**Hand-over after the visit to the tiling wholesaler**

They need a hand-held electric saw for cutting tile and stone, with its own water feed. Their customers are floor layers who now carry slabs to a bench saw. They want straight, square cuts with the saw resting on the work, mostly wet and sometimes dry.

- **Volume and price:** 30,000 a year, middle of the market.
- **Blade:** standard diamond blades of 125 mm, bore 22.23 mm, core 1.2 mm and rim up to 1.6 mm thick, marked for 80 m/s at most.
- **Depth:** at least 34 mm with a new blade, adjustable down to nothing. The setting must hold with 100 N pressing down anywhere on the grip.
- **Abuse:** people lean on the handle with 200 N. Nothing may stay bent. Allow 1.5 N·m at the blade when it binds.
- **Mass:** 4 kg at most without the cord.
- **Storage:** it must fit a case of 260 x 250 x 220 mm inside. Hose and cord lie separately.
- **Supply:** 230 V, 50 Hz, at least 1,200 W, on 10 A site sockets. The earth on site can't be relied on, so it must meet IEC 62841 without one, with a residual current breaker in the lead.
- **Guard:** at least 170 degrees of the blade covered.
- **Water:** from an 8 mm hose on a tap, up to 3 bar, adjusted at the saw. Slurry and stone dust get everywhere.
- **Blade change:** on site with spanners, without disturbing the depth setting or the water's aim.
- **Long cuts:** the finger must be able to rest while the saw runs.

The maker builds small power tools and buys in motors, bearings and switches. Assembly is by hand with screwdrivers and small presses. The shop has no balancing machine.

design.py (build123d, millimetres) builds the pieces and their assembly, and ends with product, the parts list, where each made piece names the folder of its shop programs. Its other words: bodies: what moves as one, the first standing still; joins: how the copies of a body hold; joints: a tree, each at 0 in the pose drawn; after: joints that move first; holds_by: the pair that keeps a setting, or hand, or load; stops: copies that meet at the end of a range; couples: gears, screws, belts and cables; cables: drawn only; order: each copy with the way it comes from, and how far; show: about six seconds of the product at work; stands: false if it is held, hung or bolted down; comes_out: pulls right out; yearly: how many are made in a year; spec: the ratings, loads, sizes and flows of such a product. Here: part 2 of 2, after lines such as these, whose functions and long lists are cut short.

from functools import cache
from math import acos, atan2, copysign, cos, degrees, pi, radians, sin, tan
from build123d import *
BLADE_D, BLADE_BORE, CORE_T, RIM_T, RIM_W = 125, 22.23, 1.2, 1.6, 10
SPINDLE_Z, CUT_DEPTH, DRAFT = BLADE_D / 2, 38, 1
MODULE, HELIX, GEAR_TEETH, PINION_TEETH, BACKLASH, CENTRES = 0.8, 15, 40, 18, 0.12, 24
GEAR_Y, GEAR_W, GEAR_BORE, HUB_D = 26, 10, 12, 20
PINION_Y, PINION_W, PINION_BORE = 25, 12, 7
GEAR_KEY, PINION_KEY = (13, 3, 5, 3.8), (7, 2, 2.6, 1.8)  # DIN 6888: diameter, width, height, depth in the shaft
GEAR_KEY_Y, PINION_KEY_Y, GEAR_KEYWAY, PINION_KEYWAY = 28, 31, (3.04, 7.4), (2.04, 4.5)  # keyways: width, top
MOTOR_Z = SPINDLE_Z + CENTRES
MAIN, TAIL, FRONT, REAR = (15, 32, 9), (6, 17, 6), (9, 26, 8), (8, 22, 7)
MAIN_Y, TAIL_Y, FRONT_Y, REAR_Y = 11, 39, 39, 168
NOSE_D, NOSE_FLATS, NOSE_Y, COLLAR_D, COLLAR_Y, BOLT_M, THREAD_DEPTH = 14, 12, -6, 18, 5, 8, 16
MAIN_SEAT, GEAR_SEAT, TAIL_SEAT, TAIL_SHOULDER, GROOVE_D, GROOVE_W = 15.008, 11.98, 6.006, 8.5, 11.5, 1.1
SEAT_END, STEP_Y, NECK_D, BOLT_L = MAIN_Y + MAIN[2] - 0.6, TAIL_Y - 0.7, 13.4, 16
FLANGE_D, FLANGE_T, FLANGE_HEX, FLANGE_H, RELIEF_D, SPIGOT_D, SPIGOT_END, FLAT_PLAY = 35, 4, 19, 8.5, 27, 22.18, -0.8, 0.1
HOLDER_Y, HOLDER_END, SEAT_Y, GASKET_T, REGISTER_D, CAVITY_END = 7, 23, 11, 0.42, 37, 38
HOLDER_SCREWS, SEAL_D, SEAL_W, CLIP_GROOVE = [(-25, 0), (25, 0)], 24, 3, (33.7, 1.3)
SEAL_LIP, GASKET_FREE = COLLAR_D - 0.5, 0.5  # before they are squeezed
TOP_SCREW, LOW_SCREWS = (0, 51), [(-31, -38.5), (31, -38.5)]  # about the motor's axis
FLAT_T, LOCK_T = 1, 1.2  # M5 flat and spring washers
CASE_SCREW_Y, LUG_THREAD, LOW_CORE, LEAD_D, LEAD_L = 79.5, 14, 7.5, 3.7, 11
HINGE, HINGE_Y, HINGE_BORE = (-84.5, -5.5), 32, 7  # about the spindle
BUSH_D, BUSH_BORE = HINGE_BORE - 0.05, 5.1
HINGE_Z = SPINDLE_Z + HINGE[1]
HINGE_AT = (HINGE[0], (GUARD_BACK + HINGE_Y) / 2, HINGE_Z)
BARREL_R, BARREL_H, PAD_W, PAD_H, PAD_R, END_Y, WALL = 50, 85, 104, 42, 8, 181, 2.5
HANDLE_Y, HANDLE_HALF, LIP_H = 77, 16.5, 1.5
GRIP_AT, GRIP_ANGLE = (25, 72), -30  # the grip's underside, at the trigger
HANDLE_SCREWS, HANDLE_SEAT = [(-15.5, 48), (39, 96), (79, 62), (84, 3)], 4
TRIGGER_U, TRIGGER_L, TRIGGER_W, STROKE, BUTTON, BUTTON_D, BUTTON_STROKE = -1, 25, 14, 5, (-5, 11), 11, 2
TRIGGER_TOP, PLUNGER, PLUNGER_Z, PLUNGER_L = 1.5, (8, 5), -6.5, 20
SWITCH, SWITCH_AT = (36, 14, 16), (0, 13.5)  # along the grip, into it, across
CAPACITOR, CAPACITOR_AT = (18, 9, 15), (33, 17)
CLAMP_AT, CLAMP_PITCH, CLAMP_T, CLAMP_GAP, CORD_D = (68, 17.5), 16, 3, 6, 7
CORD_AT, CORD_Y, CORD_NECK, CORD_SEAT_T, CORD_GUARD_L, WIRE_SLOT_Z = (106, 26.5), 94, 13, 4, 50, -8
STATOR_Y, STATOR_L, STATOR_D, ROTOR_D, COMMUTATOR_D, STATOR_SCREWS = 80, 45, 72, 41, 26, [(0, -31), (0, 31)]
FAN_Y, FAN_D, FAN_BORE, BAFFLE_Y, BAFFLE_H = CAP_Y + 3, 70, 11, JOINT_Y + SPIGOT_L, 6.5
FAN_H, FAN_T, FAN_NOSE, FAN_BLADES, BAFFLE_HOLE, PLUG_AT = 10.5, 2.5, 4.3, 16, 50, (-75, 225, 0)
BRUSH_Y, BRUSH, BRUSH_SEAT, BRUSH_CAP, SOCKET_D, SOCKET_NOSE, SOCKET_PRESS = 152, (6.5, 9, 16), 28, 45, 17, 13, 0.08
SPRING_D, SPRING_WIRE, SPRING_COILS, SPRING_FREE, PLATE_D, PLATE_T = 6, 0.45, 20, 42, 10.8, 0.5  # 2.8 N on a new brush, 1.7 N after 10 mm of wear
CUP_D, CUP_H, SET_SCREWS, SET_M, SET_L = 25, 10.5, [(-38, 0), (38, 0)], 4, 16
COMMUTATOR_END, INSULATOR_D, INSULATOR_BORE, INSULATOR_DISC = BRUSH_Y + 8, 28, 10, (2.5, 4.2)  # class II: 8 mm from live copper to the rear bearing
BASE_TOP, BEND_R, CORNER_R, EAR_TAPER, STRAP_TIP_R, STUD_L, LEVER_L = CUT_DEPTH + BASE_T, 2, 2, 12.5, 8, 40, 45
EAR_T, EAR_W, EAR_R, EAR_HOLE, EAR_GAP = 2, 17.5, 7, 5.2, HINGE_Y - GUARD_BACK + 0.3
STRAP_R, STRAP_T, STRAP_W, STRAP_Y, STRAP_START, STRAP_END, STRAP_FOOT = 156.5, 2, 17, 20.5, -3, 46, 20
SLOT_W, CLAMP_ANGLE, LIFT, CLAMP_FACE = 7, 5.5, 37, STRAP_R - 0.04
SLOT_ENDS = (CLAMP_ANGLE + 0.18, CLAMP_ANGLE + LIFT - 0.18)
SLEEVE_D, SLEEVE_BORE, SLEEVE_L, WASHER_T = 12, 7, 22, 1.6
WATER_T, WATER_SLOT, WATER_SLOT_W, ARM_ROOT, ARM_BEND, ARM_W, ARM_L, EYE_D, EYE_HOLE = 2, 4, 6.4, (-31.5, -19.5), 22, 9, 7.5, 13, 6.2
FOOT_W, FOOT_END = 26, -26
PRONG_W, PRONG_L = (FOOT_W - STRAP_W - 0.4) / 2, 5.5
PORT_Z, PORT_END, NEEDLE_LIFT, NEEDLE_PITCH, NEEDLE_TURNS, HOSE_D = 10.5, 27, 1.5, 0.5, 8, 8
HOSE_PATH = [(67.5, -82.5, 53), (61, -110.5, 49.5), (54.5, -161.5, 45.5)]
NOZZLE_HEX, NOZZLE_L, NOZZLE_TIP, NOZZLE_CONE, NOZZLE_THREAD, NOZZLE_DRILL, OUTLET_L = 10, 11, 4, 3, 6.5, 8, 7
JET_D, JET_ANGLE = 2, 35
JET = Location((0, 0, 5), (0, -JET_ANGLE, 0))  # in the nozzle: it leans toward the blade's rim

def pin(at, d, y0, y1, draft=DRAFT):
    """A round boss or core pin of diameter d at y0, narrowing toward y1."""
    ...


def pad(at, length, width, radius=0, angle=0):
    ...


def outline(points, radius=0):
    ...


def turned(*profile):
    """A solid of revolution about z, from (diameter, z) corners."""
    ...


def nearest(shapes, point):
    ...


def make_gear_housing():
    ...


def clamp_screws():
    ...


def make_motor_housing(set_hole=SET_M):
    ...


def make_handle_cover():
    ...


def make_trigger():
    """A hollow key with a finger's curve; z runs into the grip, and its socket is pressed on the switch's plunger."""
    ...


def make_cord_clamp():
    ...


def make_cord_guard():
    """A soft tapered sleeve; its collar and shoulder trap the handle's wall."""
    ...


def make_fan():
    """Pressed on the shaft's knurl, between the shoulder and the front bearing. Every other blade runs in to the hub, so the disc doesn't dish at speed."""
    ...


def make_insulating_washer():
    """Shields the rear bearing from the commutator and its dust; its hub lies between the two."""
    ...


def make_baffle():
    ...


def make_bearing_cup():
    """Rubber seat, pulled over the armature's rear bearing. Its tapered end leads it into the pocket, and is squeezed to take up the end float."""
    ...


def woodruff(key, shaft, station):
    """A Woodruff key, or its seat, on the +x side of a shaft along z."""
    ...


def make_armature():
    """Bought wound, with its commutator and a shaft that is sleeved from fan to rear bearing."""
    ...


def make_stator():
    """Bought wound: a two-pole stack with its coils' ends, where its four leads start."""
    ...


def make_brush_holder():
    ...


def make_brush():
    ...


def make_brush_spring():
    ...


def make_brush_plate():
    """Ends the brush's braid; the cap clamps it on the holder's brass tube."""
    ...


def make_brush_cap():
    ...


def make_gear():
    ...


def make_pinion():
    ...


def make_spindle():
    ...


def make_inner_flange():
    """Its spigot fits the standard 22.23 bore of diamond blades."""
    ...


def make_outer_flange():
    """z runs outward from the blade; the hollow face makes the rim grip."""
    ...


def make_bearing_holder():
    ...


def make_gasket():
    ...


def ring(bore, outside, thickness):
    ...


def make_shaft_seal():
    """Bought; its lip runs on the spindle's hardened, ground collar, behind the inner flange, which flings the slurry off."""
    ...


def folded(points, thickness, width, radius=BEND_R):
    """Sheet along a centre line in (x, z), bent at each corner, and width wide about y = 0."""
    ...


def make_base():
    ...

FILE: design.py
def make_hinge_bracket():
    """A U on the base; its origin lies under the hinge, midway between the ears."""
    high, half = HINGE_Z - BASE_TOP, (EAR_GAP + EAR_T) / 2
    with BuildPart() as bracket:
        add(Rot(0, 0, 90) * folded([(-half, high + EAR_R), (-half, EAR_T / 2), (half, EAR_T / 2), (half, high + EAR_R)], EAR_T, EAR_W))
        with BuildSketch(Plane.XZ):
            add(ear_section(high, 0))
        extrude(amount=EAR_GAP, both=True, mode=Mode.INTERSECT)
    return bracket.part


def make_hinge_bush():
    """The hinge screw clamps it between the ears, and the gear housing's reamed eye swings on it."""
    return ring(BUSH_BORE, BUSH_D, EAR_GAP)

def ear_section(high, foot):
    """An ear with its hole at high: straight from foot through the bend, then tapering to a round top."""
    with BuildSketch() as ear:
        with Locations((0, high)):
            Circle(EAR_R)
        add(pad((0, (foot + high - EAR_TAPER) / 2), EAR_W, high - EAR_TAPER - foot))
        make_hull()
        with Locations((0, high)):
            Circle(EAR_HOLE / 2, mode=Mode.SUBTRACT)
    return ear.sketch


def strap_corner():
    """Where the strap's straight end meets its foot, about the hinge."""
    r, a, z = STRAP_R + STRAP_T / 2, radians(STRAP_START), BASE_TOP + STRAP_T / 2 - HINGE_Z
    return r * cos(a) + (r * sin(a) - z) * tan(a), z


def make_depth_strap():
    """Curved about the hinge, its origin; the slot's ends stop the lever's screw."""
    r, (x, z) = STRAP_R + STRAP_T / 2, strap_corner()
    with BuildPart() as strap:
        with BuildSketch(Plane.XZ):
            with BuildLine():
                arc = CenterArc((0, 0), r, STRAP_START, STRAP_END - STRAP_START)
                FilletPolyline(arc @ 0, (x, z), (x - STRAP_FOOT, z), radius=BEND_R + STRAP_T / 2)
            trace(line_width=STRAP_T)
        extrude(amount=STRAP_W / 2, both=True)
        ends = [e for e in strap.edges() if abs(e.length - STRAP_T) < 0.01]
        fillet([e for e in ends if e.center().Z > 100], STRAP_TIP_R)
        fillet([e for e in strap.edges() if abs(e.length - STRAP_T) < 0.01 and abs(e.center().X - x + STRAP_FOOT) < 0.01], CORNER_R)
        with BuildSketch(Plane.XZ):
            add(outline([(0, 0), *((200 * cos(radians(a)), 200 * sin(radians(a))) for a in SLOT_ENDS)]))
        extrude(amount=SLOT_W / 2, both=True, mode=Mode.SUBTRACT)
        with Locations(*(Rot(0, 90 - a, 0) * Pos(0, 0, r) for a in SLOT_ENDS)):
            Cylinder(SLOT_W / 2, 6, mode=Mode.SUBTRACT)
    return strap.part


def make_sleeve():
    return ring(SLEEVE_BORE, SLEEVE_D, SLEEVE_L)


def water_plate():
    """The water bracket's flat part, about the lever's screw."""
    (end, middle), half, foot = ARM_ROOT, STRAP_W / 2, FOOT_W / 2
    top, bottom = middle + ARM_W / 2, middle - ARM_W / 2
    corners = [(half, WATER_SLOT), (half, -5), (foot, bottom), (foot, FOOT_END), (-foot, FOOT_END), (-foot, bottom), (end, bottom), (end, top), (-half, top), (-half, WATER_SLOT)]
    with BuildSketch() as plate:
        add(outline(corners))
        fillet([nearest(plate.vertices(), Vector(corners[i])) for i in (1, 2, 5, 8)], 1.5)
        with Locations((0, WATER_SLOT)):
            Circle(half)
        SlotCenterPoint((0, WATER_SLOT / 2), (0, 0), WATER_SLOT_W, mode=Mode.SUBTRACT)
    return plate.sketch


def water_arm():
    """The arm beyond its bend, along x, with the valve's eye."""
    with BuildSketch() as arm:
        Rectangle(ARM_L, ARM_W, align=(Align.MIN, Align.CENTER))
        with Locations((ARM_L, 0)):
            Circle(EYE_D / 2)
            fillet([v for v in arm.vertices() if 1 < v.X < ARM_L], CORNER_R)
            Circle(EYE_HOLE / 2, mode=Mode.SUBTRACT)
    return arm.sketch


def water_flanges():
    """Start, width, angle and outline of the arm and of two prongs. These straddle the depth strap, so the bracket can't turn when the clamp is loose."""
    with BuildSketch() as prong:
        Rectangle(PRONG_L, PRONG_W, align=(Align.MIN, Align.CENTER))
        fillet(prong.vertices().group_by(Axis.X)[-1], 1)
    return [(ARM_START, ARM_W, ARM_BEND, water_arm()), *((Location((side * (FOOT_W - PRONG_W) / 2, FOOT_END), -90), PRONG_W, 90, prong.sketch) for side in (-1, 1))]


def bent(start, angle):
    """Where a flange goes on after its bend."""
    return start * Pos(0, 0, -BEND_R) * Rot(0, angle, 0) * Pos(0, 0, BEND_R)


ARM_START = Location(ARM_ROOT, 180)


def make_water_bracket():
    with BuildPart() as bracket:
        extrude(water_plate(), WATER_T, dir=(0, 0, 1))
        for start, width, angle, flange in water_flanges():
            with BuildSketch(Plane(start * Plane.YZ.location)):
                Rectangle(width, WATER_T, align=(Align.CENTER, Align.MIN))
            revolve(axis=Axis((0, 0, -BEND_R), (0, 1, 0)).located(start), revolution_arc=angle)
            with BuildSketch(Plane(bent(start, angle))):
                add(flange)
            extrude(amount=WATER_T)
    return bracket.part


def make_nozzle():
    """Clamps the valve in the bracket, 10 mm clear of the blade. It is held with its jet toward the rim while the valve's stem is screwed tight."""
    with BuildPart() as nozzle:
        with BuildSketch():
            RegularPolygon(NOZZLE_HEX / 2, 6, major_radius=False)
        extrude(amount=NOZZLE_L)
        add(turned((0, NOZZLE_L), (NOZZLE_TIP, NOZZLE_L), (NOZZLE_HEX + 2, NOZZLE_L - NOZZLE_CONE), (NOZZLE_HEX + 2, 0), (6, 0), (6, NOZZLE_THREAD), (5, NOZZLE_THREAD), (5, NOZZLE_DRILL), (0, NOZZLE_DRILL + 1.5)), mode=Mode.INTERSECT)
        with Locations(JET):
            Cylinder(JET_D / 2, NOZZLE_L, align=(Align.CENTER, Align.CENTER, Align.MIN), mode=Mode.SUBTRACT)
    return nozzle.part


# ---- Bought parts ----

def make_blade_core():
    with BuildPart() as core:
        with BuildSketch():
            Circle(BLADE_D / 2 - RIM_W)
            Circle(BLADE_BORE / 2, mode=Mode.SUBTRACT)
            with PolarLocations(44, 10, start_angle=6):
                Circle(3, mode=Mode.SUBTRACT)
        extrude(amount=CORE_T / 2, both=True)
    return core.part


def make_blade_rim():
    with BuildPart() as rim:
        with BuildSketch():
            Circle(BLADE_D / 2)
            Circle(BLADE_D / 2 - RIM_W, mode=Mode.SUBTRACT)
        extrude(amount=RIM_T / 2, both=True)
        with BuildSketch(Plane.XY.offset(RIM_T / 2), Plane.XY.offset(0.35 - RIM_T / 2)), PolarLocations(BLADE_D / 2 - RIM_W / 2, 84):
            Rectangle(RIM_W + 3, 0.8, rotation=23)
        extrude(amount=-0.35, mode=Mode.SUBTRACT)
    return rim.part


def make_blade_bolt():
    with BuildPart() as bolt:
        add(turned((0, -BOLT_L), (BOLT_M - 1.4, -BOLT_L), (BOLT_M, 0.7 - BOLT_L), (BOLT_M, 0), (15.5, 0), (15.5, 1), (11.5, 1.8), (0, 1.8)))
        with BuildSketch():
            RegularPolygon(5, 6, major_radius=False, rotation=30)
        extrude(amount=6)
        chamfer(bolt.edges().group_by(Axis.Z)[-1], 0.4)
    return bolt.part


def make_clamping_lever():
    """Its arm, along x, lifts off its splines to be set again; it rises to clear the valve and the handle."""
    with BuildPart() as lever:
        add(turned((0, -STUD_L), (5, -STUD_L), (6, 0.5 - STUD_L), (6, 0), (12, 0), (12, 4), (14, 6), (14, 19), (12, 20), (0, 20)))
        add(Location((0, 0, 13), (0, 80, 0)) * turned((0, 0), (7, 0), (9, LEVER_L - 3), (6, LEVER_L), (0, LEVER_L)))
    return lever.part


def pan_screw(d, length, head, height, point=0.6):
    with BuildPart() as screw:
        add(turned((0, -length), (max(d - 2 * point, 0.8), -length), (d, point - length), (d, 0), (head, 0), (head, height), (0, height)))
        fillet(screw.edges().group_by(Axis.Z)[-1], height * 0.55)
        with Locations((0, 0, height)):
            for angle in (0, 90):
                Box(head * 0.5, d * 0.2, height * 1.2, rotation=(0, 0, angle), mode=Mode.SUBTRACT)
    return screw.part


def make_set_screw():
    with BuildPart() as screw:
        add(turned((0, -SET_L), (3.1, -SET_L), (SET_M, 0.45 - SET_L), (SET_M, 0), (0, 0)))
        with BuildSketch():
            RegularPolygon(1, 6, major_radius=False)
        extrude(amount=-2.5, mode=Mode.SUBTRACT)
    return screw.part


def make_hinge_nut():
    with BuildPart() as nut:
        with BuildSketch():
            RegularPolygon(4, 6, major_radius=False)
        extrude(amount=4.7)
        Cylinder(3.6, 6.2, align=(Align.CENTER, Align.CENTER, Align.MIN))
        Cylinder(2.5, 14, mode=Mode.SUBTRACT)
    return nut.part


def split_ring(bore, outside, thickness, gap):
    with BuildPart() as part:
        add(ring(bore, outside, thickness))
        Box(outside, gap, 2 * thickness, align=(Align.MIN, Align.CENTER, Align.CENTER), mode=Mode.SUBTRACT)
    return part.part


def bearing(bore, outside, width):
    land = bore + 0.32 * (outside - bore)
    return ring(bore, land, width), turned((land + 0.1, 0.3), (outside - 0.32 * (outside - bore), 0.3), (outside - 0.32 * (outside - bore), 0), (outside, 0), (outside, width),
                                           (outside - 0.32 * (outside - bore), width), (outside - 0.32 * (outside - bore), width - 0.3), (land + 0.1, width - 0.3))


def make_switch():
    """In the grip's frame: x along the grip, z into it."""
    (long, high, wide), (u, n) = SWITCH, SWITCH_AT
    with BuildPart() as switch:
        with Locations((u, 0, n)):
            Box(long, wide, high)
        add(pin(BUTTON, 8, -wide / 2, -wide / 2 - 1.5, 0))
        with Locations((TRIGGER_U, 0, PLUNGER_Z)):
            Box(PLUNGER[0] + 0.2, PLUNGER[1] + 0.2, PLUNGER_L + STROKE, align=(Align.CENTER, Align.CENTER, Align.MIN), mode=Mode.SUBTRACT)
        add(pin(BUTTON, 4.2, -wide, -5.5 + BUTTON_STROKE, 0), mode=Mode.SUBTRACT)
    return switch.part


def make_lock_button():
    with BuildPart() as button:
        add(turned((0, 5.5), (4, 5.5), (4, 12), (BUTTON_D, 12), (BUTTON_D, 18), (8, 19), (7.5, 21.5), (0, 21.5)))
        fillet(button.edges().group_by(Axis.Z)[-1], 1.5)
    return button.part


def make_valve_stem():
    """z runs from the bracket toward the adjuster; the needle shuts the seat at z = 6."""
    with BuildPart() as stem:
        add(turned((0, -OUTLET_L), (6, -OUTLET_L), (6, 0), (9, 0), (9, 19), (0, 19)))
        with BuildSketch(Plane.XY.offset(18)):
            RegularPolygon(5.5, 6, major_radius=False)
        extrude(amount=4)
        add(turned((0, -OUTLET_L), (2.5, -OUTLET_L), (2.5, 6), (6.5, 6), (6.5, 14), (4, 14), (4, 22), (0, 22)), mode=Mode.SUBTRACT)
        with Locations(Location((5, 0, PORT_Z), (0, 90, 0))):
            Cylinder(2, 10, mode=Mode.SUBTRACT)
    return stem.part


def make_valve_body():
    with BuildPart() as body:
        add(turned((0, 0), (12, 0), (13.5, 1), (13.5, 17), (12, 18), (0, 18)))
        with Locations(Location((0, 0, PORT_Z), (0, 90, 0))):
            add(turned((0, 0), (10.5, 0), (10.5, 7), (15, 9), (15, PORT_END - 5), (0, PORT_END - 5)))
            add(turned((0, 0), (4, 0), (4, 10), (HOSE_D, 10), (HOSE_D, PORT_END), (0, PORT_END)), mode=Mode.SUBTRACT)
        Cylinder(4.5, 40, mode=Mode.SUBTRACT)
    return body.part


def make_valve_collar():
    with BuildPart() as collar:
        add(turned((HOSE_D, 1.2), (10.5, 1.2), (10.5, 2.5), (14.5, 2.5), (14.5, 5), (HOSE_D + 1.5, 5), (HOSE_D, 4)))
        fillet(collar.edges().group_by(Axis.Z)[-1].sort_by(SortBy.LENGTH)[-1], 0.8)
    return collar.part


def knurled(d, bore, start, height):
    with BuildPart() as part:
        with BuildSketch(Plane.XY.offset(start)):
            Circle(d / 2)
            with PolarLocations(d / 2, 24):
                Rectangle(0.4, 0.4, rotation=45, mode=Mode.SUBTRACT)
            Circle(bore / 2, mode=Mode.SUBTRACT)
        extrude(amount=height)
    return part.part

def make_valve_needle():
    with BuildPart() as needle:
        add(turned((0, 4.5 + NEEDLE_LIFT), (1, 4.5 + NEEDLE_LIFT), (4, 7.5 + NEEDLE_LIFT), (4, 33), (0, 33)))
        add(knurled(8, 4, 28.5, 4.5))
        with Locations((0, 0, 33)):
            Box(9, 0.7, 1.6, rotation=(0, 0, 70), mode=Mode.SUBTRACT)
    return needle.part

def make_hose(port):
    start, mouth = (port * Pos(0, 0, 10)).position, (port * Pos(0, 0, PORT_END + 1)).position
    with BuildPart() as hose:
        with BuildLine() as path:
            lead = Line(start, mouth)
            Spline(mouth, *HOSE_PATH, tangents=(lead % 1, Vector(HOSE_PATH[-1]) - Vector(HOSE_PATH[-2])))
        with BuildSketch(Plane(start, z_dir=lead % 0)):
            Circle(HOSE_D / 2)
            Circle(2.5, mode=Mode.SUBTRACT)
        sweep(path=path.line)
    return hose.part


def make_plug():
    with BuildPart() as plug:
        Box(62, 38, 30, align=(Align.CENTER, Align.CENTER, Align.MIN))
        fillet(plug.edges(), 6)
        with Locations(*(Location((-40, y, 15), (0, 90, 0)) for y in (-9.5, 9.5))):
            Cylinder(2.4, 20)
        with Locations((0, -7, 30), (0, 7, 30)):
            Cylinder(4, 3)
    return plug.part


# ---- Assembly ----

def along(y, z=SPINDLE_Z, x=0, way=1):
    """A place at station y whose z points toward the motor, or with way = -1 away from it."""
    return Location((x, y, z), (-90 * way, 0, 0))


def at_motor(at, y, way=1):
    return along(y, MOTOR_Z + at[1], at[0], way)


def spot(at, y):
    return [at[0], y, MOTOR_Z + at[1]]


def xyz(vector):
    return [round(v, 4) for v in vector]


GRIP = Location(spot(GRIP_AT, HANDLE_Y), (0, -GRIP_ANGLE, 0))
CLAMP = Location((HINGE[0], STRAP_Y, HINGE_Z), (0, -CLAMP_ANGLE, 0)) * Plane.YZ.offset(STRAP_R + STRAP_T).location
LEVER = CLAMP * Pos(0, 0, WATER_T + SLEEVE_L + 2 * WASHER_T)
VALVE = CLAMP * bent(ARM_START, ARM_BEND) * Pos(ARM_L, 0, WATER_T)
NOZZLE = VALVE * Location((0, 0, -WATER_T), (180, 0, 0))
PORT = VALVE * Location((0, 0, PORT_Z), (0, 90, 0))
BRUSHES = [Location((0, BRUSH_Y, MOTOR_Z), (0, a, 0)) for a in (90, -90)]

if __name__ == "__main__":
    main, tail, front, rear = (bearing(*b) for b in (MAIN, TAIL, FRONT, REAR))
    holder_screw, case_screw, stator_screw = pan_screw(5, 12, 9.5, 3.7), pan_screw(5, 30, 9.5, 3.7), pan_screw(4.8, 60, 9.1, 4, 3.8)
    handle_screw, clamp_screw = pan_screw(3.9, 16, 7.4, 3.2, 3.1), pan_screw(3.5, 13, 6.6, 2.9, 2.8)
    brush_holder, brush, brush_spring, brush_plate, brush_cap = make_brush_holder(), make_brush(), make_brush_spring(), make_brush_plate(), make_brush_cap()
    set_screw, washer, lock_washer = make_set_screw(), ring(5.3, 10, FLAT_T), split_ring(5.1, 9.2, LOCK_T, 0.5)
    spindle, armature, ear = along(0), along(0, MOTOR_Z), EAR_GAP / 2 + EAR_T
    assembly = Compound(children=[
        Location((0, 0, CUT_DEPTH)) * make_base(),  # Base-1
        Location((*HINGE_AT[:2], BASE_TOP)) * make_hinge_bracket(),  # Hinge bracket-1
        Location((HINGE[0], STRAP_Y, HINGE_Z)) * make_depth_strap(),  # Depth strap-1
        along(HINGE_AT[1] - ear, HINGE_Z, HINGE[0], -1) * pan_screw(5, 35, 9.5, 3.7),  # Hinge screw-1
        along(HINGE_AT[1] + ear, HINGE_Z, HINGE[0]) * make_hinge_nut(),  # Hinge nut-1
        along(HINGE_AT[1] - EAR_GAP / 2, HINGE_Z, HINGE[0]) * make_hinge_bush(),  # Hinge bush-1
        Location((0, 0, SPINDLE_Z)) * make_gear_housing(),  # Gear housing-1
        Location((0, 0, MOTOR_Z)) * make_motor_housing(),  # Motor housing-1
        Location((0, 0, MOTOR_Z)) * make_handle_cover(),  # Handle cover-1
        *[at_motor(at, CASE_SCREW_Y) * washer for at in (TOP_SCREW, *LOW_SCREWS)],  # Housing washer
        *[at_motor(at, CASE_SCREW_Y + FLAT_T) * lock_washer for at in (TOP_SCREW, *LOW_SCREWS)],  # Housing spring washer
        *[at_motor(at, CASE_SCREW_Y + FLAT_T + LOCK_T) * case_screw for at in (TOP_SCREW, *LOW_SCREWS)],  # Housing screw
        *[at_motor(at, HANDLE_Y + HANDLE_SEAT) * handle_screw for at in HANDLE_SCREWS],  # Handle screw
        along(STATOR_Y, MOTOR_Z) * make_stator(),  # Stator-1
        *[at_motor(at, STATOR_Y, -1) * stator_screw for at in STATOR_SCREWS],  # Stator screw
        Location((0, BAFFLE_Y, MOTOR_Z)) * make_baffle(),  # Baffle-1
        along(REAR_Y, MOTOR_Z) * make_bearing_cup(),  # Bearing cup-1
        armature * make_armature(),  # Armature-1
        along(FAN_Y, MOTOR_Z) * make_fan(),  # Fan-1
        along(COMMUTATOR_END, MOTOR_Z) * make_insulating_washer(),  # Insulating washer-1
        along(FRONT_Y, MOTOR_Z) * front[0],  # Front bearing inner-1
        along(FRONT_Y, MOTOR_Z) * front[1],  # Front bearing outer-1
        along(REAR_Y, MOTOR_Z) * rear[0],  # Rear bearing inner-1
        along(REAR_Y, MOTOR_Z) * rear[1],  # Rear bearing outer-1
        armature * woodruff(PINION_KEY, PINION_BORE, PINION_KEY_Y),  # Pinion key-1
        armature * make_pinion(),  # Pinion-1
        along(PINION_Y - 0.8, MOTOR_Z) * split_ring(6.7, 9.5, 0.8, 1),  # Pinion circlip-1
        *[place * brush_holder for place in BRUSHES],  # Brush holder
        *[at_motor(at, BRUSH_Y + (SOCKET_D + SOCKET_PRESS) / 2 + SET_L) * set_screw for at in SET_SCREWS],  # Set screw
        *[place * brush for place in BRUSHES],  # Brush
        *[place * Pos(0, 0, COMMUTATOR_D / 2 + BRUSH[2]) * brush_spring for place in BRUSHES],  # Brush spring
        *[place * brush_plate for place in BRUSHES],  # Brush plate
        *[place * brush_cap for place in BRUSHES],  # Brush cap
        spindle * make_bearing_holder(),  # Bearing holder-1
        along(SEAT_Y - (GASKET_T + GASKET_FREE) / 2) * make_gasket(),  # Gasket-1
        *[along(HOLDER_Y, SPINDLE_Z + z, x, -1) * lock_washer for x, z in HOLDER_SCREWS],  # Holder spring washer
        *[along(HOLDER_Y - LOCK_T, SPINDLE_Z + z, x, -1) * holder_screw for x, z in HOLDER_SCREWS],  # Holder screw
        along(HOLDER_Y) * make_shaft_seal(),  # Shaft seal-1
        along(MAIN_Y) * main[0],  # Main bearing inner-1
        along(MAIN_Y) * main[1],  # Main bearing outer-1
        along(MAIN_Y + MAIN[2]) * split_ring(28, CLIP_GROOVE[0], 1.2, 6),  # Bearing circlip-1
        spindle * make_spindle(),  # Spindle-1
        spindle * woodruff(GEAR_KEY, GEAR_BORE, GEAR_KEY_Y),  # Gear key-1
        spindle * make_gear(),  # Gear-1
        along(GEAR_Y + GEAR_W) * split_ring(GROOVE_D, 15.7, 1, 1.5),  # Gear circlip-1
        along(TAIL_Y) * tail[0],  # Tail bearing inner-1
        along(TAIL_Y) * tail[1],  # Tail bearing outer-1
        spindle * make_inner_flange(),  # Inner flange-1
        along(0, way=-1) * make_blade_core(),  # Blade core-1
        along(0, way=-1) * make_blade_rim(),  # Blade rim-1
        along(-CORE_T / 2, way=-1) * make_outer_flange(),  # Outer flange-1
        along(-CORE_T / 2 - FLANGE_H, way=-1) * make_blade_bolt(),  # Blade bolt-1
        GRIP * make_switch(),  # Switch-1
        GRIP * Pos(TRIGGER_U, 0, PLUNGER_Z + PLUNGER_L / 2) * Box(PLUNGER[0] + 0.04, PLUNGER[1] + 0.04, PLUNGER_L),  # Switch plunger-1
        GRIP * Location((BUTTON[0], 0, BUTTON[1]), (90, 0, 0)) * make_lock_button(),  # Lock button-1
        GRIP * Pos(TRIGGER_U, 0, 0) * make_trigger(),  # Trigger-1
        GRIP * Pos(CAPACITOR_AT[0], 0, CAPACITOR_AT[1]) * Box(CAPACITOR[0], CAPACITOR[2], CAPACITOR[1]),  # Capacitor-1
        GRIP * Location((CLAMP_AT[0], -CLAMP_GAP / 2, CLAMP_AT[1]), (90, 0, 90)) * make_cord_clamp(),  # Cord clamp-1
        *[at_motor(at, HANDLE_Y - CLAMP_GAP / 2 - CLAMP_T, -1) * clamp_screw for at in clamp_screws()],  # Clamp screw
        at_motor(CORD_AT, CORD_Y) * make_cord_guard(),  # Cord guard-1
        Location(PLUG_AT) * make_plug(),  # Plug-1
        CLAMP * make_water_bracket(),  # Water bracket-1
        CLAMP * Pos(0, 0, WATER_T) * make_sleeve(),  # Sleeve-1
        LEVER * Pos(0, 0, -2 * WASHER_T) * split_ring(6.1, 11.8, WASHER_T, 0.6),  # Spring washer-1
        LEVER * Pos(0, 0, -WASHER_T) * ring(6.4, 12, WASHER_T),  # Washer-1
        LEVER * make_clamping_lever(),  # Clamping lever-1
        VALVE * make_valve_stem(),  # Valve stem-1
        VALVE * make_valve_body(),  # Valve body-1
        PORT * Pos(0, 0, PORT_END - 5) * ring(HOSE_D, 14.5, 1.2),  # Valve ferrule-1
        PORT * Pos(0, 0, PORT_END - 5) * make_valve_collar(),  # Valve collar-1
        VALVE * knurled(9, 4, 22, 2),  # Valve locknut-1
        VALVE * make_valve_needle(),  # Valve needle-1
        NOZZLE * make_nozzle(),  # Nozzle-1
        Location() * make_hose(PORT),  # Hose-1
    ])


def made(name, material, finish, **more):
    return {name: {"folder": name.lower().replace(" ", "_"), "material": material, "finish": finish, **more}}


def bought(name, what, finish, material, **more):
    return {name: {"bought": what, "finish": finish, "material": material, **more}}


def thread(male, d, pitch, start, end):
    return [{"male": male, "d": d, "pitch": pitch, "from": [0, 0, start], "to": [0, 0, end]}]


def put(copies, way=None, travel=None, **more):
    return {"put": copies.split(", "), **({"from": way, "travel": travel} if way else {}), **more}


def toward(place, way=(0, 0, 1)):
    return xyz((place * Pos(*way)).position - place.position)


def wire(d, finish, *points):
    """A lead in the saw through (place, direction) pairs."""
    return {"d": d, "finish": finish, "through": [["saw", xyz(at), xyz(Vector(way).normalized())] for at, way in points]}


def in_grip(u, n, y=0):
    return (GRIP * Pos(u, y, n)).position


ORANGE, BLACK, Y, OUT = "#f0401a plastic", "black plastic", [0, 1, 0], [0, -1, 0]
UP_GRIP, DOWN_GRIP, INTO_GRIP, CLAMP_WAY, VALVE_WAY = toward(GRIP, (-1, 0, 0)), toward(GRIP, (1, 0, 0)), toward(GRIP), toward(CLAMP), toward(VALVE)
SWITCH_UNIT, VALVE_UNIT = "dust-proof trigger switch, two poles, 250 V 10 A, with lock-on button", "elbow needle valve, 8 mm push-in, M6 outlet"
BLADE_UNIT, HOLDER_UNIT = "turbo diamond blade 125 x 1.6 x 22.23", "brush holder 6.5 x 9, brass tube in bakelite, with screw cap"
BRUSH_UNIT = f"carbon brush 6.5 x 9 x 16 with braid, brass end plate and spring {SPRING_WIRE} x {SPRING_D}, {SPRING_COILS} coils, free length {SPRING_FREE}"
WATER_SHUT = -360 * NEEDLE_LIFT / NEEDLE_PITCH
WATER_OPEN = WATER_SHUT + 360 * NEEDLE_TURNS
TERMINALS, CORD_END = SWITCH_AT[0] + SWITCH[0] / 2, CLAMP_AT[0] - 6
LEADS = [  # class II: housing, brush holders and armature shaft insulate, so there is no earth core
    {"d": CORD_D, "finish": "black rubber", "through": [
        ["base", [PLUG_AT[0] + 31, PLUG_AT[1], 15], [1, 0, 0]], ["saw", spot((5, -5), END_Y + 30), [0.7, -0.2, 0.7]], ["saw", spot((75, 26), END_Y - 3), [1, -0.3, 0]], ["saw", spot(CORD_AT, CORD_Y + CORD_GUARD_L), OUT],
        ["saw", spot(CORD_AT, HANDLE_Y + 10), OUT], ["saw", xyz(in_grip(CLAMP_AT[0] + 5, CLAMP_AT[1])), UP_GRIP], ["saw", xyz(in_grip(CORD_END, CLAMP_AT[1])), UP_GRIP]]},
    # Live and neutral to the switch
    *[wire(2.2, colour, (in_grip(CORD_END, CLAMP_AT[1], y), UP_GRIP), (in_grip(52, 9.5, y), UP_GRIP), (in_grip(TERMINALS, 9.5, y), UP_GRIP)) for colour, y in (("brown plastic", -1.3), ("blue plastic", 1.3))],
    # The capacitor across the switched poles
    *[wire(1.2, BLACK, (in_grip(TERMINALS, 14, y), DOWN_GRIP), (in_grip(CAPACITOR_AT[0] - CAPACITOR[0] / 2, 14, y), DOWN_GRIP)) for y in (-3, 3)],
    # From the switch through the lower arm to the two field coils
    *[wire(1.8, BLACK, (in_grip(TERMINALS, 7.5, y), DOWN_GRIP), (in_grip(52, 6.5, y), DOWN_GRIP), (in_grip(CLAMP_AT[0], 4, y), DOWN_GRIP), (spot((96, 27), HANDLE_Y + y), (0, 0, -1)), (spot((80, 8), HANDLE_Y + y), (-1, 0, -0.4)),
           (spot((PAD_W / 2, WIRE_SLOT_Z), HANDLE_Y + y), (-1, 0, 0)), *rest) for y, rest in (
        (-2, [(spot((30, WIRE_SLOT_Z), HANDLE_Y - 2), (-1, 0, 0))]),
        (-4.2, [(spot((0, -37.5), 73), (-1, 0, 0)), (spot((-22, -21), 73), (0.3, 0, 1))]))],
    # From each coil to its brush
    *[wire(1.8, BLACK, (spot((side * 26, -8), STATOR_Y + STATOR_L + 9), (side, 0.3, 0)), (spot((side * 38, 0), BRUSH_Y - SOCKET_D / 2), Y)) for side in (-1, 1)],
    # Each brush's braid, through its spring to the end plate
    *[wire(1.2, "copper", *((spot((side * r, 0), BRUSH_Y), (side, 0, 0)) for r in (COMMUTATOR_D / 2 + BRUSH[2], BRUSH_CAP))) for side in (-1, 1)],
]
SPINDLE_SET = ["Spindle-1", "Gear-1", "Gear key-1", "Gear circlip-1", "Main bearing inner-1", "Tail bearing inner-1", "Inner flange-1", "Blade core-1", "Blade rim-1", "Outer flange-1", "Blade bolt-1"]
ARMATURE_SET = ["Armature-1", "Fan-1", "Insulating washer-1", "Pinion-1", "Pinion key-1", "Pinion circlip-1", "Front bearing inner-1", "Rear bearing inner-1"]
copies = lambda name, count: ", ".join(f"{name}-{i + 1}" for i in range(count))

product = {
    "name": "Wet tile cutter, 125 mm",
    "yearly": 30000,
    "pieces": {
        **made("Gear housing", "aluminium A380", "black paint"),
        **made("Bearing holder", "aluminium A380", "aluminium"),
        **made("Motor housing", "PA6-GF30", ORANGE),
        **made("Handle cover", "PA6-GF30", ORANGE),
        **made("Trigger", "PA6", BLACK),
        **made("Fan", "PA6-GF30", BLACK),
        **made("Baffle", "PA6-GF30", BLACK),
        **made("Cord clamp", "PA6-GF30", BLACK),
        **made("Cord guard", "rubber CR", "dark grey rubber"),
        **made("Bearing cup", "rubber NBR", "black rubber"),
        **made("Insulating washer", "PA6-GF30 V0", BLACK),
        **made("Spindle", "steel C45", "steel"),
        **made("Gear", "case-hardening steel 16MnCr5", "steel"),
        **made("Pinion", "case-hardening steel 16MnCr5", "steel"),
        **made("Inner flange", "bolt steel 23MnB4", "blackened steel"),
        **made("Outer flange", "bolt steel 23MnB4", "blackened steel"),
        **made("Gasket", "card", "grey card"),
        **made("Base", "structural steel S355", "chrome"),
        **made("Hinge bracket", "structural steel S355", "chrome"),
        **made("Depth strap", "structural steel S355", "chrome"),
        **made("Water bracket", "structural steel S355", "chrome"),
        **made("Hinge bush", "free-cutting steel 11SMnPb30", "zinc steel"),
        **made("Sleeve", "mild steel S235", "zinc steel"),
        **made("Nozzle", "brass C360", "blackened brass"),
        **bought("Stator", "wound two-pole stator 72 x 45 of a series motor, 230 V 1400 W", "steel", "steel", grams=780),
        **bought("Armature", "wound armature 41 x 45 with commutator and insulated shaft, 26700 rpm", "copper", "steel", grams=560),
        **bought("Brush holder", HOLDER_UNIT, BLACK, "bakelite", grams=12, threads=thread(False, 12, 1, BRUSH_CAP, PAD_W / 2)),
        **bought("Brush cap", HOLDER_UNIT, BLACK, "bakelite", threads=thread(True, 12, 1, BRUSH_CAP + PLATE_T, PAD_W / 2)),
        **bought("Brush", BRUSH_UNIT, "dark grey", "graphite", grams=2),
        **bought("Brush spring", BRUSH_UNIT, "stainless steel", "stainless spring steel 301", grams=0.5),
        **bought("Brush plate", BRUSH_UNIT, "brass", "brass"),
        **bought("Shaft seal", f"radial shaft seal {COLLAR_D} x {SEAL_D} x {SEAL_W}, FKM", "black rubber", "rubber FKM"),
        **bought("Switch", SWITCH_UNIT, BLACK, "PA6-GF30 V0", grams=18),
        **bought("Switch plunger", SWITCH_UNIT, BLACK, "PA6"),
        **bought("Lock button", SWITCH_UNIT, BLACK, "PA6"),
        **bought("Capacitor", "X2 suppression capacitor 0.33 uF 275 V", "yellow plastic", "PP", grams=3),
        **bought("Plug", "mains plug 250 V 16 A with residual current breaker, on a 3 m cord", BLACK, "PC", grams=90),
        **bought("Blade core", BLADE_UNIT, "#151617 paint", "steel"),
        **bought("Blade rim", BLADE_UNIT, "#b9b0a6 paint", "sintered steel"),
        **bought("Blade bolt", "hexagon flange bolt M8 x 16, left-hand", "blackened steel", "steel", threads=thread(True, BOLT_M, 1.25, 0, -BOLT_L)),
        **bought("Clamping lever", "adjustable clamping lever 45 mm, M6 x 40", "blackened steel", "steel", threads=thread(True, 6, 1, 0, -STUD_L)),
        **bought("Spring washer", "spring washer DIN 127 M6", "blackened steel", "spring steel"),
        **bought("Valve stem", VALVE_UNIT, "brass", "brass", threads=thread(True, 6, 1, 0, -OUTLET_L) + thread(False, 4, NEEDLE_PITCH, 14, 22)),
        **bought("Valve body", VALVE_UNIT, BLACK, "PBT"),
        **bought("Valve ferrule", VALVE_UNIT, "nickel", "brass"),
        **bought("Valve collar", VALVE_UNIT, "#2a5fe0 plastic", "acetal (POM)"),

        **bought("Valve locknut", VALVE_UNIT, "brass", "brass", threads=thread(False, 4, NEEDLE_PITCH, 22, 24)),
        **bought("Valve needle", VALVE_UNIT, "brass", "brass", threads=thread(True, 4, NEEDLE_PITCH, 14, 28.5)),
        **bought("Hose", "clear polyurethane hose 8 x 5", "clear", "TPU", tube=HOSE_D),
        **bought("Gear key", "Woodruff key DIN 6888 3 x 5", "steel", "steel"),
        **bought("Pinion key", "Woodruff key DIN 6888 2 x 2.6", "steel", "steel"),

        **bought("Gear circlip", "circlip DIN 471 12 x 1", "blackened steel", "spring steel", flexible=True),
        **bought("Pinion circlip", "circlip DIN 471 7 x 0.8", "blackened steel", "spring steel", flexible=True),
        **bought("Bearing circlip", "circlip DIN 472 32 x 1.2", "blackened steel", "spring steel", flexible=True),
        **{f"{name} bearing {part}": {"bought": "sealed ball bearing {}, {} x {} x {}".format(number, *size), "finish": "steel", "material": "bearing steel 100Cr6"}
           for name, number, size in (("Main", "6002-2RS", MAIN), ("Tail", "606-2RS", TAIL), ("Front", "629-2RZ", FRONT), ("Rear", "608-2RZ", REAR)) for part in ("inner", "outer")},
        "Hinge screw": {"bought": "ISO7045 M5x35", "finish": "blackened steel"},
        "Hinge nut": {"bought": "ISO7040 M5"},
        "Housing screw": {"bought": "ISO7045 M5x30"},
        "Housing washer": {"bought": "ISO7089 M5"},
        **{f"{name} spring washer": {"bought": "spring washer DIN 127 M5", "finish": "blackened steel", "material": "spring steel"} for name in ("Housing", "Holder")},
        "Set screw": {"bought": "ISO4026 M4x16"},
        "Holder screw": {"bought": "ISO7045 M5x12"},
        "Stator screw": {"bought": "TAPPING 4.8x60"},
        "Handle screw": {"bought": "TAPPING 3.9x16", "finish": "blackened steel"},
        "Clamp screw": {"bought": "TAPPING 3.5x13"},
        "Washer": {"bought": "ISO7089 M6"},
    },
    "bodies": {
        "base": ["Base-1", "Hinge bracket-1", "Depth strap-1", "Hinge screw-1", "Hinge nut-1", "Hinge bush-1", "Plug-1"],
        "saw": ", ".join([
            "Gear housing-1, Motor housing-1, Handle cover-1, Stator-1, Baffle-1, Bearing cup-1, Bearing holder-1, Gasket-1, Shaft seal-1, Bearing circlip-1",
            "Main bearing outer-1, Tail bearing outer-1, Front bearing outer-1, Rear bearing outer-1, Switch-1, Capacitor-1, Cord clamp-1, Cord guard-1",
            "Water bracket-1, Sleeve-1, Spring washer-1, Washer-1, Valve stem-1, Valve body-1, Valve ferrule-1, Valve collar-1, Valve locknut-1, Nozzle-1, Hose-1",
            *(copies(name, 3) for name in ("Housing screw", "Housing washer", "Housing spring washer")), copies("Handle screw", 4),
            *(copies(name, 2) for name in ("Stator screw", "Holder screw", "Holder spring washer", "Clamp screw", "Set screw", "Brush holder", "Brush", "Brush spring", "Brush plate", "Brush cap"))]).split(", "),
        "spindle": SPINDLE_SET,
        "armature": ARMATURE_SET,
        "trigger": ["Switch plunger-1", "Trigger-1"],
        "button": ["Lock button-1"],
        "lever": ["Clamping lever-1"],
        "needle": ["Valve needle-1"],
    },
    "joins": [
        ["Hinge bracket-1", "Base-1", "weld"], ["Depth strap-1", "Base-1", "weld"],  # spot welds
        ["Main bearing inner-1", "Spindle-1", "press"], ["Tail bearing inner-1", "Spindle-1", "press"],
        ["Front bearing inner-1", "Armature-1", "press"], ["Rear bearing inner-1", "Armature-1", "press"], ["Fan-1", "Armature-1", "press"],
        ["Brush holder-1", "Motor housing-1", "press"], ["Brush holder-2", "Motor housing-1", "press"],
        ["Insulating washer-1", "Armature-1", "press"], ["Shaft seal-1", "Bearing holder-1", "press"],
        ["Bearing cup-1", "Motor housing-1", "press"], ["Trigger-1", "Switch plunger-1", "press"],
        ["Hose-1", "Valve body-1", "press"],  # push-in: the fitting's grip ring holds it and its O-ring seals it
    ],
    "joints": [
        {"name": "clamp", "type": "screw", "on": "saw", "moves": "lever", "at": xyz(LEVER.position), "axis": CLAMP_WAY, "pitch": 1, "range": [0, 11 * 360], "comes_out": True},
        # The clamp pinches the strap between the water bracket and the gear housing
        {"name": "depth", "type": "hinge", "on": "base", "moves": "saw", "at": list(HINGE_AT), "axis": OUT, "range": [0, LIFT], "after": {"clamp": 180}, "holds_by": ["Water bracket-1", "Depth strap-1"]},
        {"name": "motor", "type": "hinge", "on": "saw", "moves": "armature", "at": [0, FRONT_Y, MOTOR_Z], "axis": OUT},  # the stator's field turns it
        {"name": "blade", "type": "hinge", "on": "saw", "moves": "spindle", "at": [0, MAIN_Y, SPINDLE_Z], "axis": OUT},
        # Springs in the switch return trigger and button; the button's pin holds the pulled trigger until the next squeeze
        {"name": "trigger", "type": "slide", "on": "saw", "moves": "trigger", "at": xyz(in_grip(TRIGGER_U, 0)), "axis": INTO_GRIP, "range": [0, STROKE]},
        {"name": "lock-on", "type": "slide", "on": "saw", "moves": "button", "at": xyz(in_grip(*BUTTON)), "axis": Y, "range": [0, BUTTON_STROKE], "after": {"trigger": STROKE}},
        {"name": "water", "type": "screw", "on": "saw", "moves": "needle", "at": xyz(VALVE.position), "axis": VALVE_WAY, "pitch": NEEDLE_PITCH, "range": [WATER_SHUT, WATER_OPEN]},  # the locknut holds it
    ],
    "stops": [{"joint": "depth", "at": at, "between": ["Clamping lever-1", "Depth strap-1"]} for at in (0, LIFT)],
    "couples": [{"follows": "blade", "drive": "motor", "ratio": -PINION_TEETH / GEAR_TEETH, "between": ["Gear-1", "Pinion-1"]}],
    "cables": LEADS,
    "order": [
        put("Gear housing-1"),
        {"group": "spindle unit", "steps": [
            put("Bearing holder-1"), put("Shaft seal-1", Y, 20), put("Main bearing inner-1, Main bearing outer-1", Y, 20), put("Bearing circlip-1", Y, 10), put("Spindle-1", OUT, 45),
            put("Gear key-1", path=[[5.5, 0, 0], [0, 30, 0]]), put("Gear-1", Y, 30), put("Gear circlip-1", Y, 15), put("Tail bearing inner-1, Tail bearing outer-1", Y, 10), put("Gasket-1", Y, 40)]},
        put("@spindle unit", OUT, 70), put(copies("Holder spring washer", 2), OUT, 30), put(copies("Holder screw", 2), OUT, 45),
        {"group": "rotor", "steps": [  # with fan, washer, key and pinion it goes to an outside firm to be balanced in two planes to G 2.5
            put("Armature-1"), put("Fan-1", OUT, 45), put("Insulating washer-1", Y, 20), put("Front bearing inner-1, Front bearing outer-1", OUT, 30), put("Rear bearing inner-1, Rear bearing outer-1", Y, 12),
            put("Pinion key-1", [1, 0, 0], 40), put("Pinion-1", OUT, 20), put("Pinion circlip-1", OUT, 8), put("Bearing cup-1", Y, 15)]},
        put("@rotor", Y, 45, lead=pi * MODULE * PINION_TEETH / sin(radians(HELIX)), at=[0, 0, MOTOR_Z]),
        {"group": "motor", "steps": [
            put("Motor housing-1"), put("Brush holder-1", [1, 0, 0], 45), put("Brush holder-2", [-1, 0, 0], 45), put(copies("Set screw", 2), Y, 25),
            put("Stator-1", OUT, 80), put(copies("Stator screw", 2), OUT, 85), put("Baffle-1", OUT, 15),
            put("Cord guard-1", OUT, 75), put("Cord clamp-1", OUT, 20), put(copies("Clamp screw", 2), OUT, 30),
            {"group": "switch", "steps": [put("Switch-1, Switch plunger-1, Lock button-1"), put("Trigger-1", [-v for v in INTO_GRIP], 15)]},
            put("@switch", OUT, 30), put("Capacitor-1", OUT, 30), put("Handle cover-1", OUT, 30), put(copies("Handle screw", 4), Y, 40)]},
        put("@motor", Y, 125), *[put(copies(name, 3), Y, 40) for name in ("Housing washer", "Housing spring washer", "Housing screw")],
        *[put(names.format(i), [side, 0, 0], 45) for names in ("Brush-{0}, Brush spring-{0}, Brush plate-{0}", "Brush cap-{0}") for i, side in ((1, 1), (2, -1))],
        put("Hinge bush-1", OUT, 30),
        {"group": "shoe", "steps": [put("Base-1"), put("Hinge bracket-1, Depth strap-1", [0, 0, 1], 20)]},
        put("@shoe", [0, 0, -1], 60, turn={"at": list(HINGE_AT), "axis": Y, "angle": 65}), put("Hinge screw-1", OUT, 60), put("Hinge nut-1", Y, 15),
        {"group": "water feed", "steps": [
            put("Water bracket-1"), put("Valve stem-1, Valve body-1, Valve ferrule-1, Valve collar-1, Valve locknut-1, Valve needle-1", VALVE_WAY, 20), put("Nozzle-1", [-v for v in VALVE_WAY], 15)]},
        put("@water feed", CLAMP_WAY, 40),
        {"group": "clamp screw", "steps": [put("Clamping lever-1"), *[put(name, [-v for v in CLAMP_WAY], 45) for name in ("Washer-1", "Spring washer-1", "Sleeve-1")]]},
        put("@clamp screw", CLAMP_WAY, 40), put("Hose-1", toward(PORT), 25), put("Plug-1", [0, 0, 1], 40),  # the plug comes on its cord
        # The blade goes on last: it is changed with the water feed and the depth setting left as they are
        put("Inner flange-1", OUT, 30), put("Blade core-1, Blade rim-1", path=[[0, -7.5, 0], [0, 0, -130]]), put("Outer flange-1", OUT, 25), put("Blade bolt-1", OUT, 30),
    ],
    "show": [
        {"move": {"clamp": 180}, "seconds": 0.6}, {"move": {"depth": 25}, "seconds": 1}, {"move": {"depth": 5}, "seconds": 0.8}, {"move": {"clamp": 0}, "seconds": 0.6},
        {"move": {"water": 360}, "seconds": 0.5}, {"move": {"trigger": STROKE}, "seconds": 0.3}, {"move": {"lock-on": BUTTON_STROKE}, "seconds": 0.2},
        {"move": {"motor": 3200}, "seconds": 2.4, "steady": True},
    ],
    "stands": False,
    "spec": {
        "volts": 230, "watts": 1400, "grams": 3320,
        "loads": [{"joint": "blade", "newton_metres": 1.5}, {"on": "Motor housing-1", "newtons": 200, "way": [0, 0, -1], "at": spot((76, 85.5), HANDLE_Y)},
                  {"on": "Valve body-1", "newtons": 30, "way": [-v for v in VALVE_WAY], "at": xyz(PORT.position)}],
        "flows": [{"of": "water", "bar": 3, "in": xyz((PORT * Pos(0, 0, PORT_END)).position), "out": xyz((NOZZLE * JET * Pos(0, 0, 4)).position),
                   "open": {"water": WATER_OPEN}, "shut": {"water": WATER_SHUT}, "bore": JET_D}],
    },
}
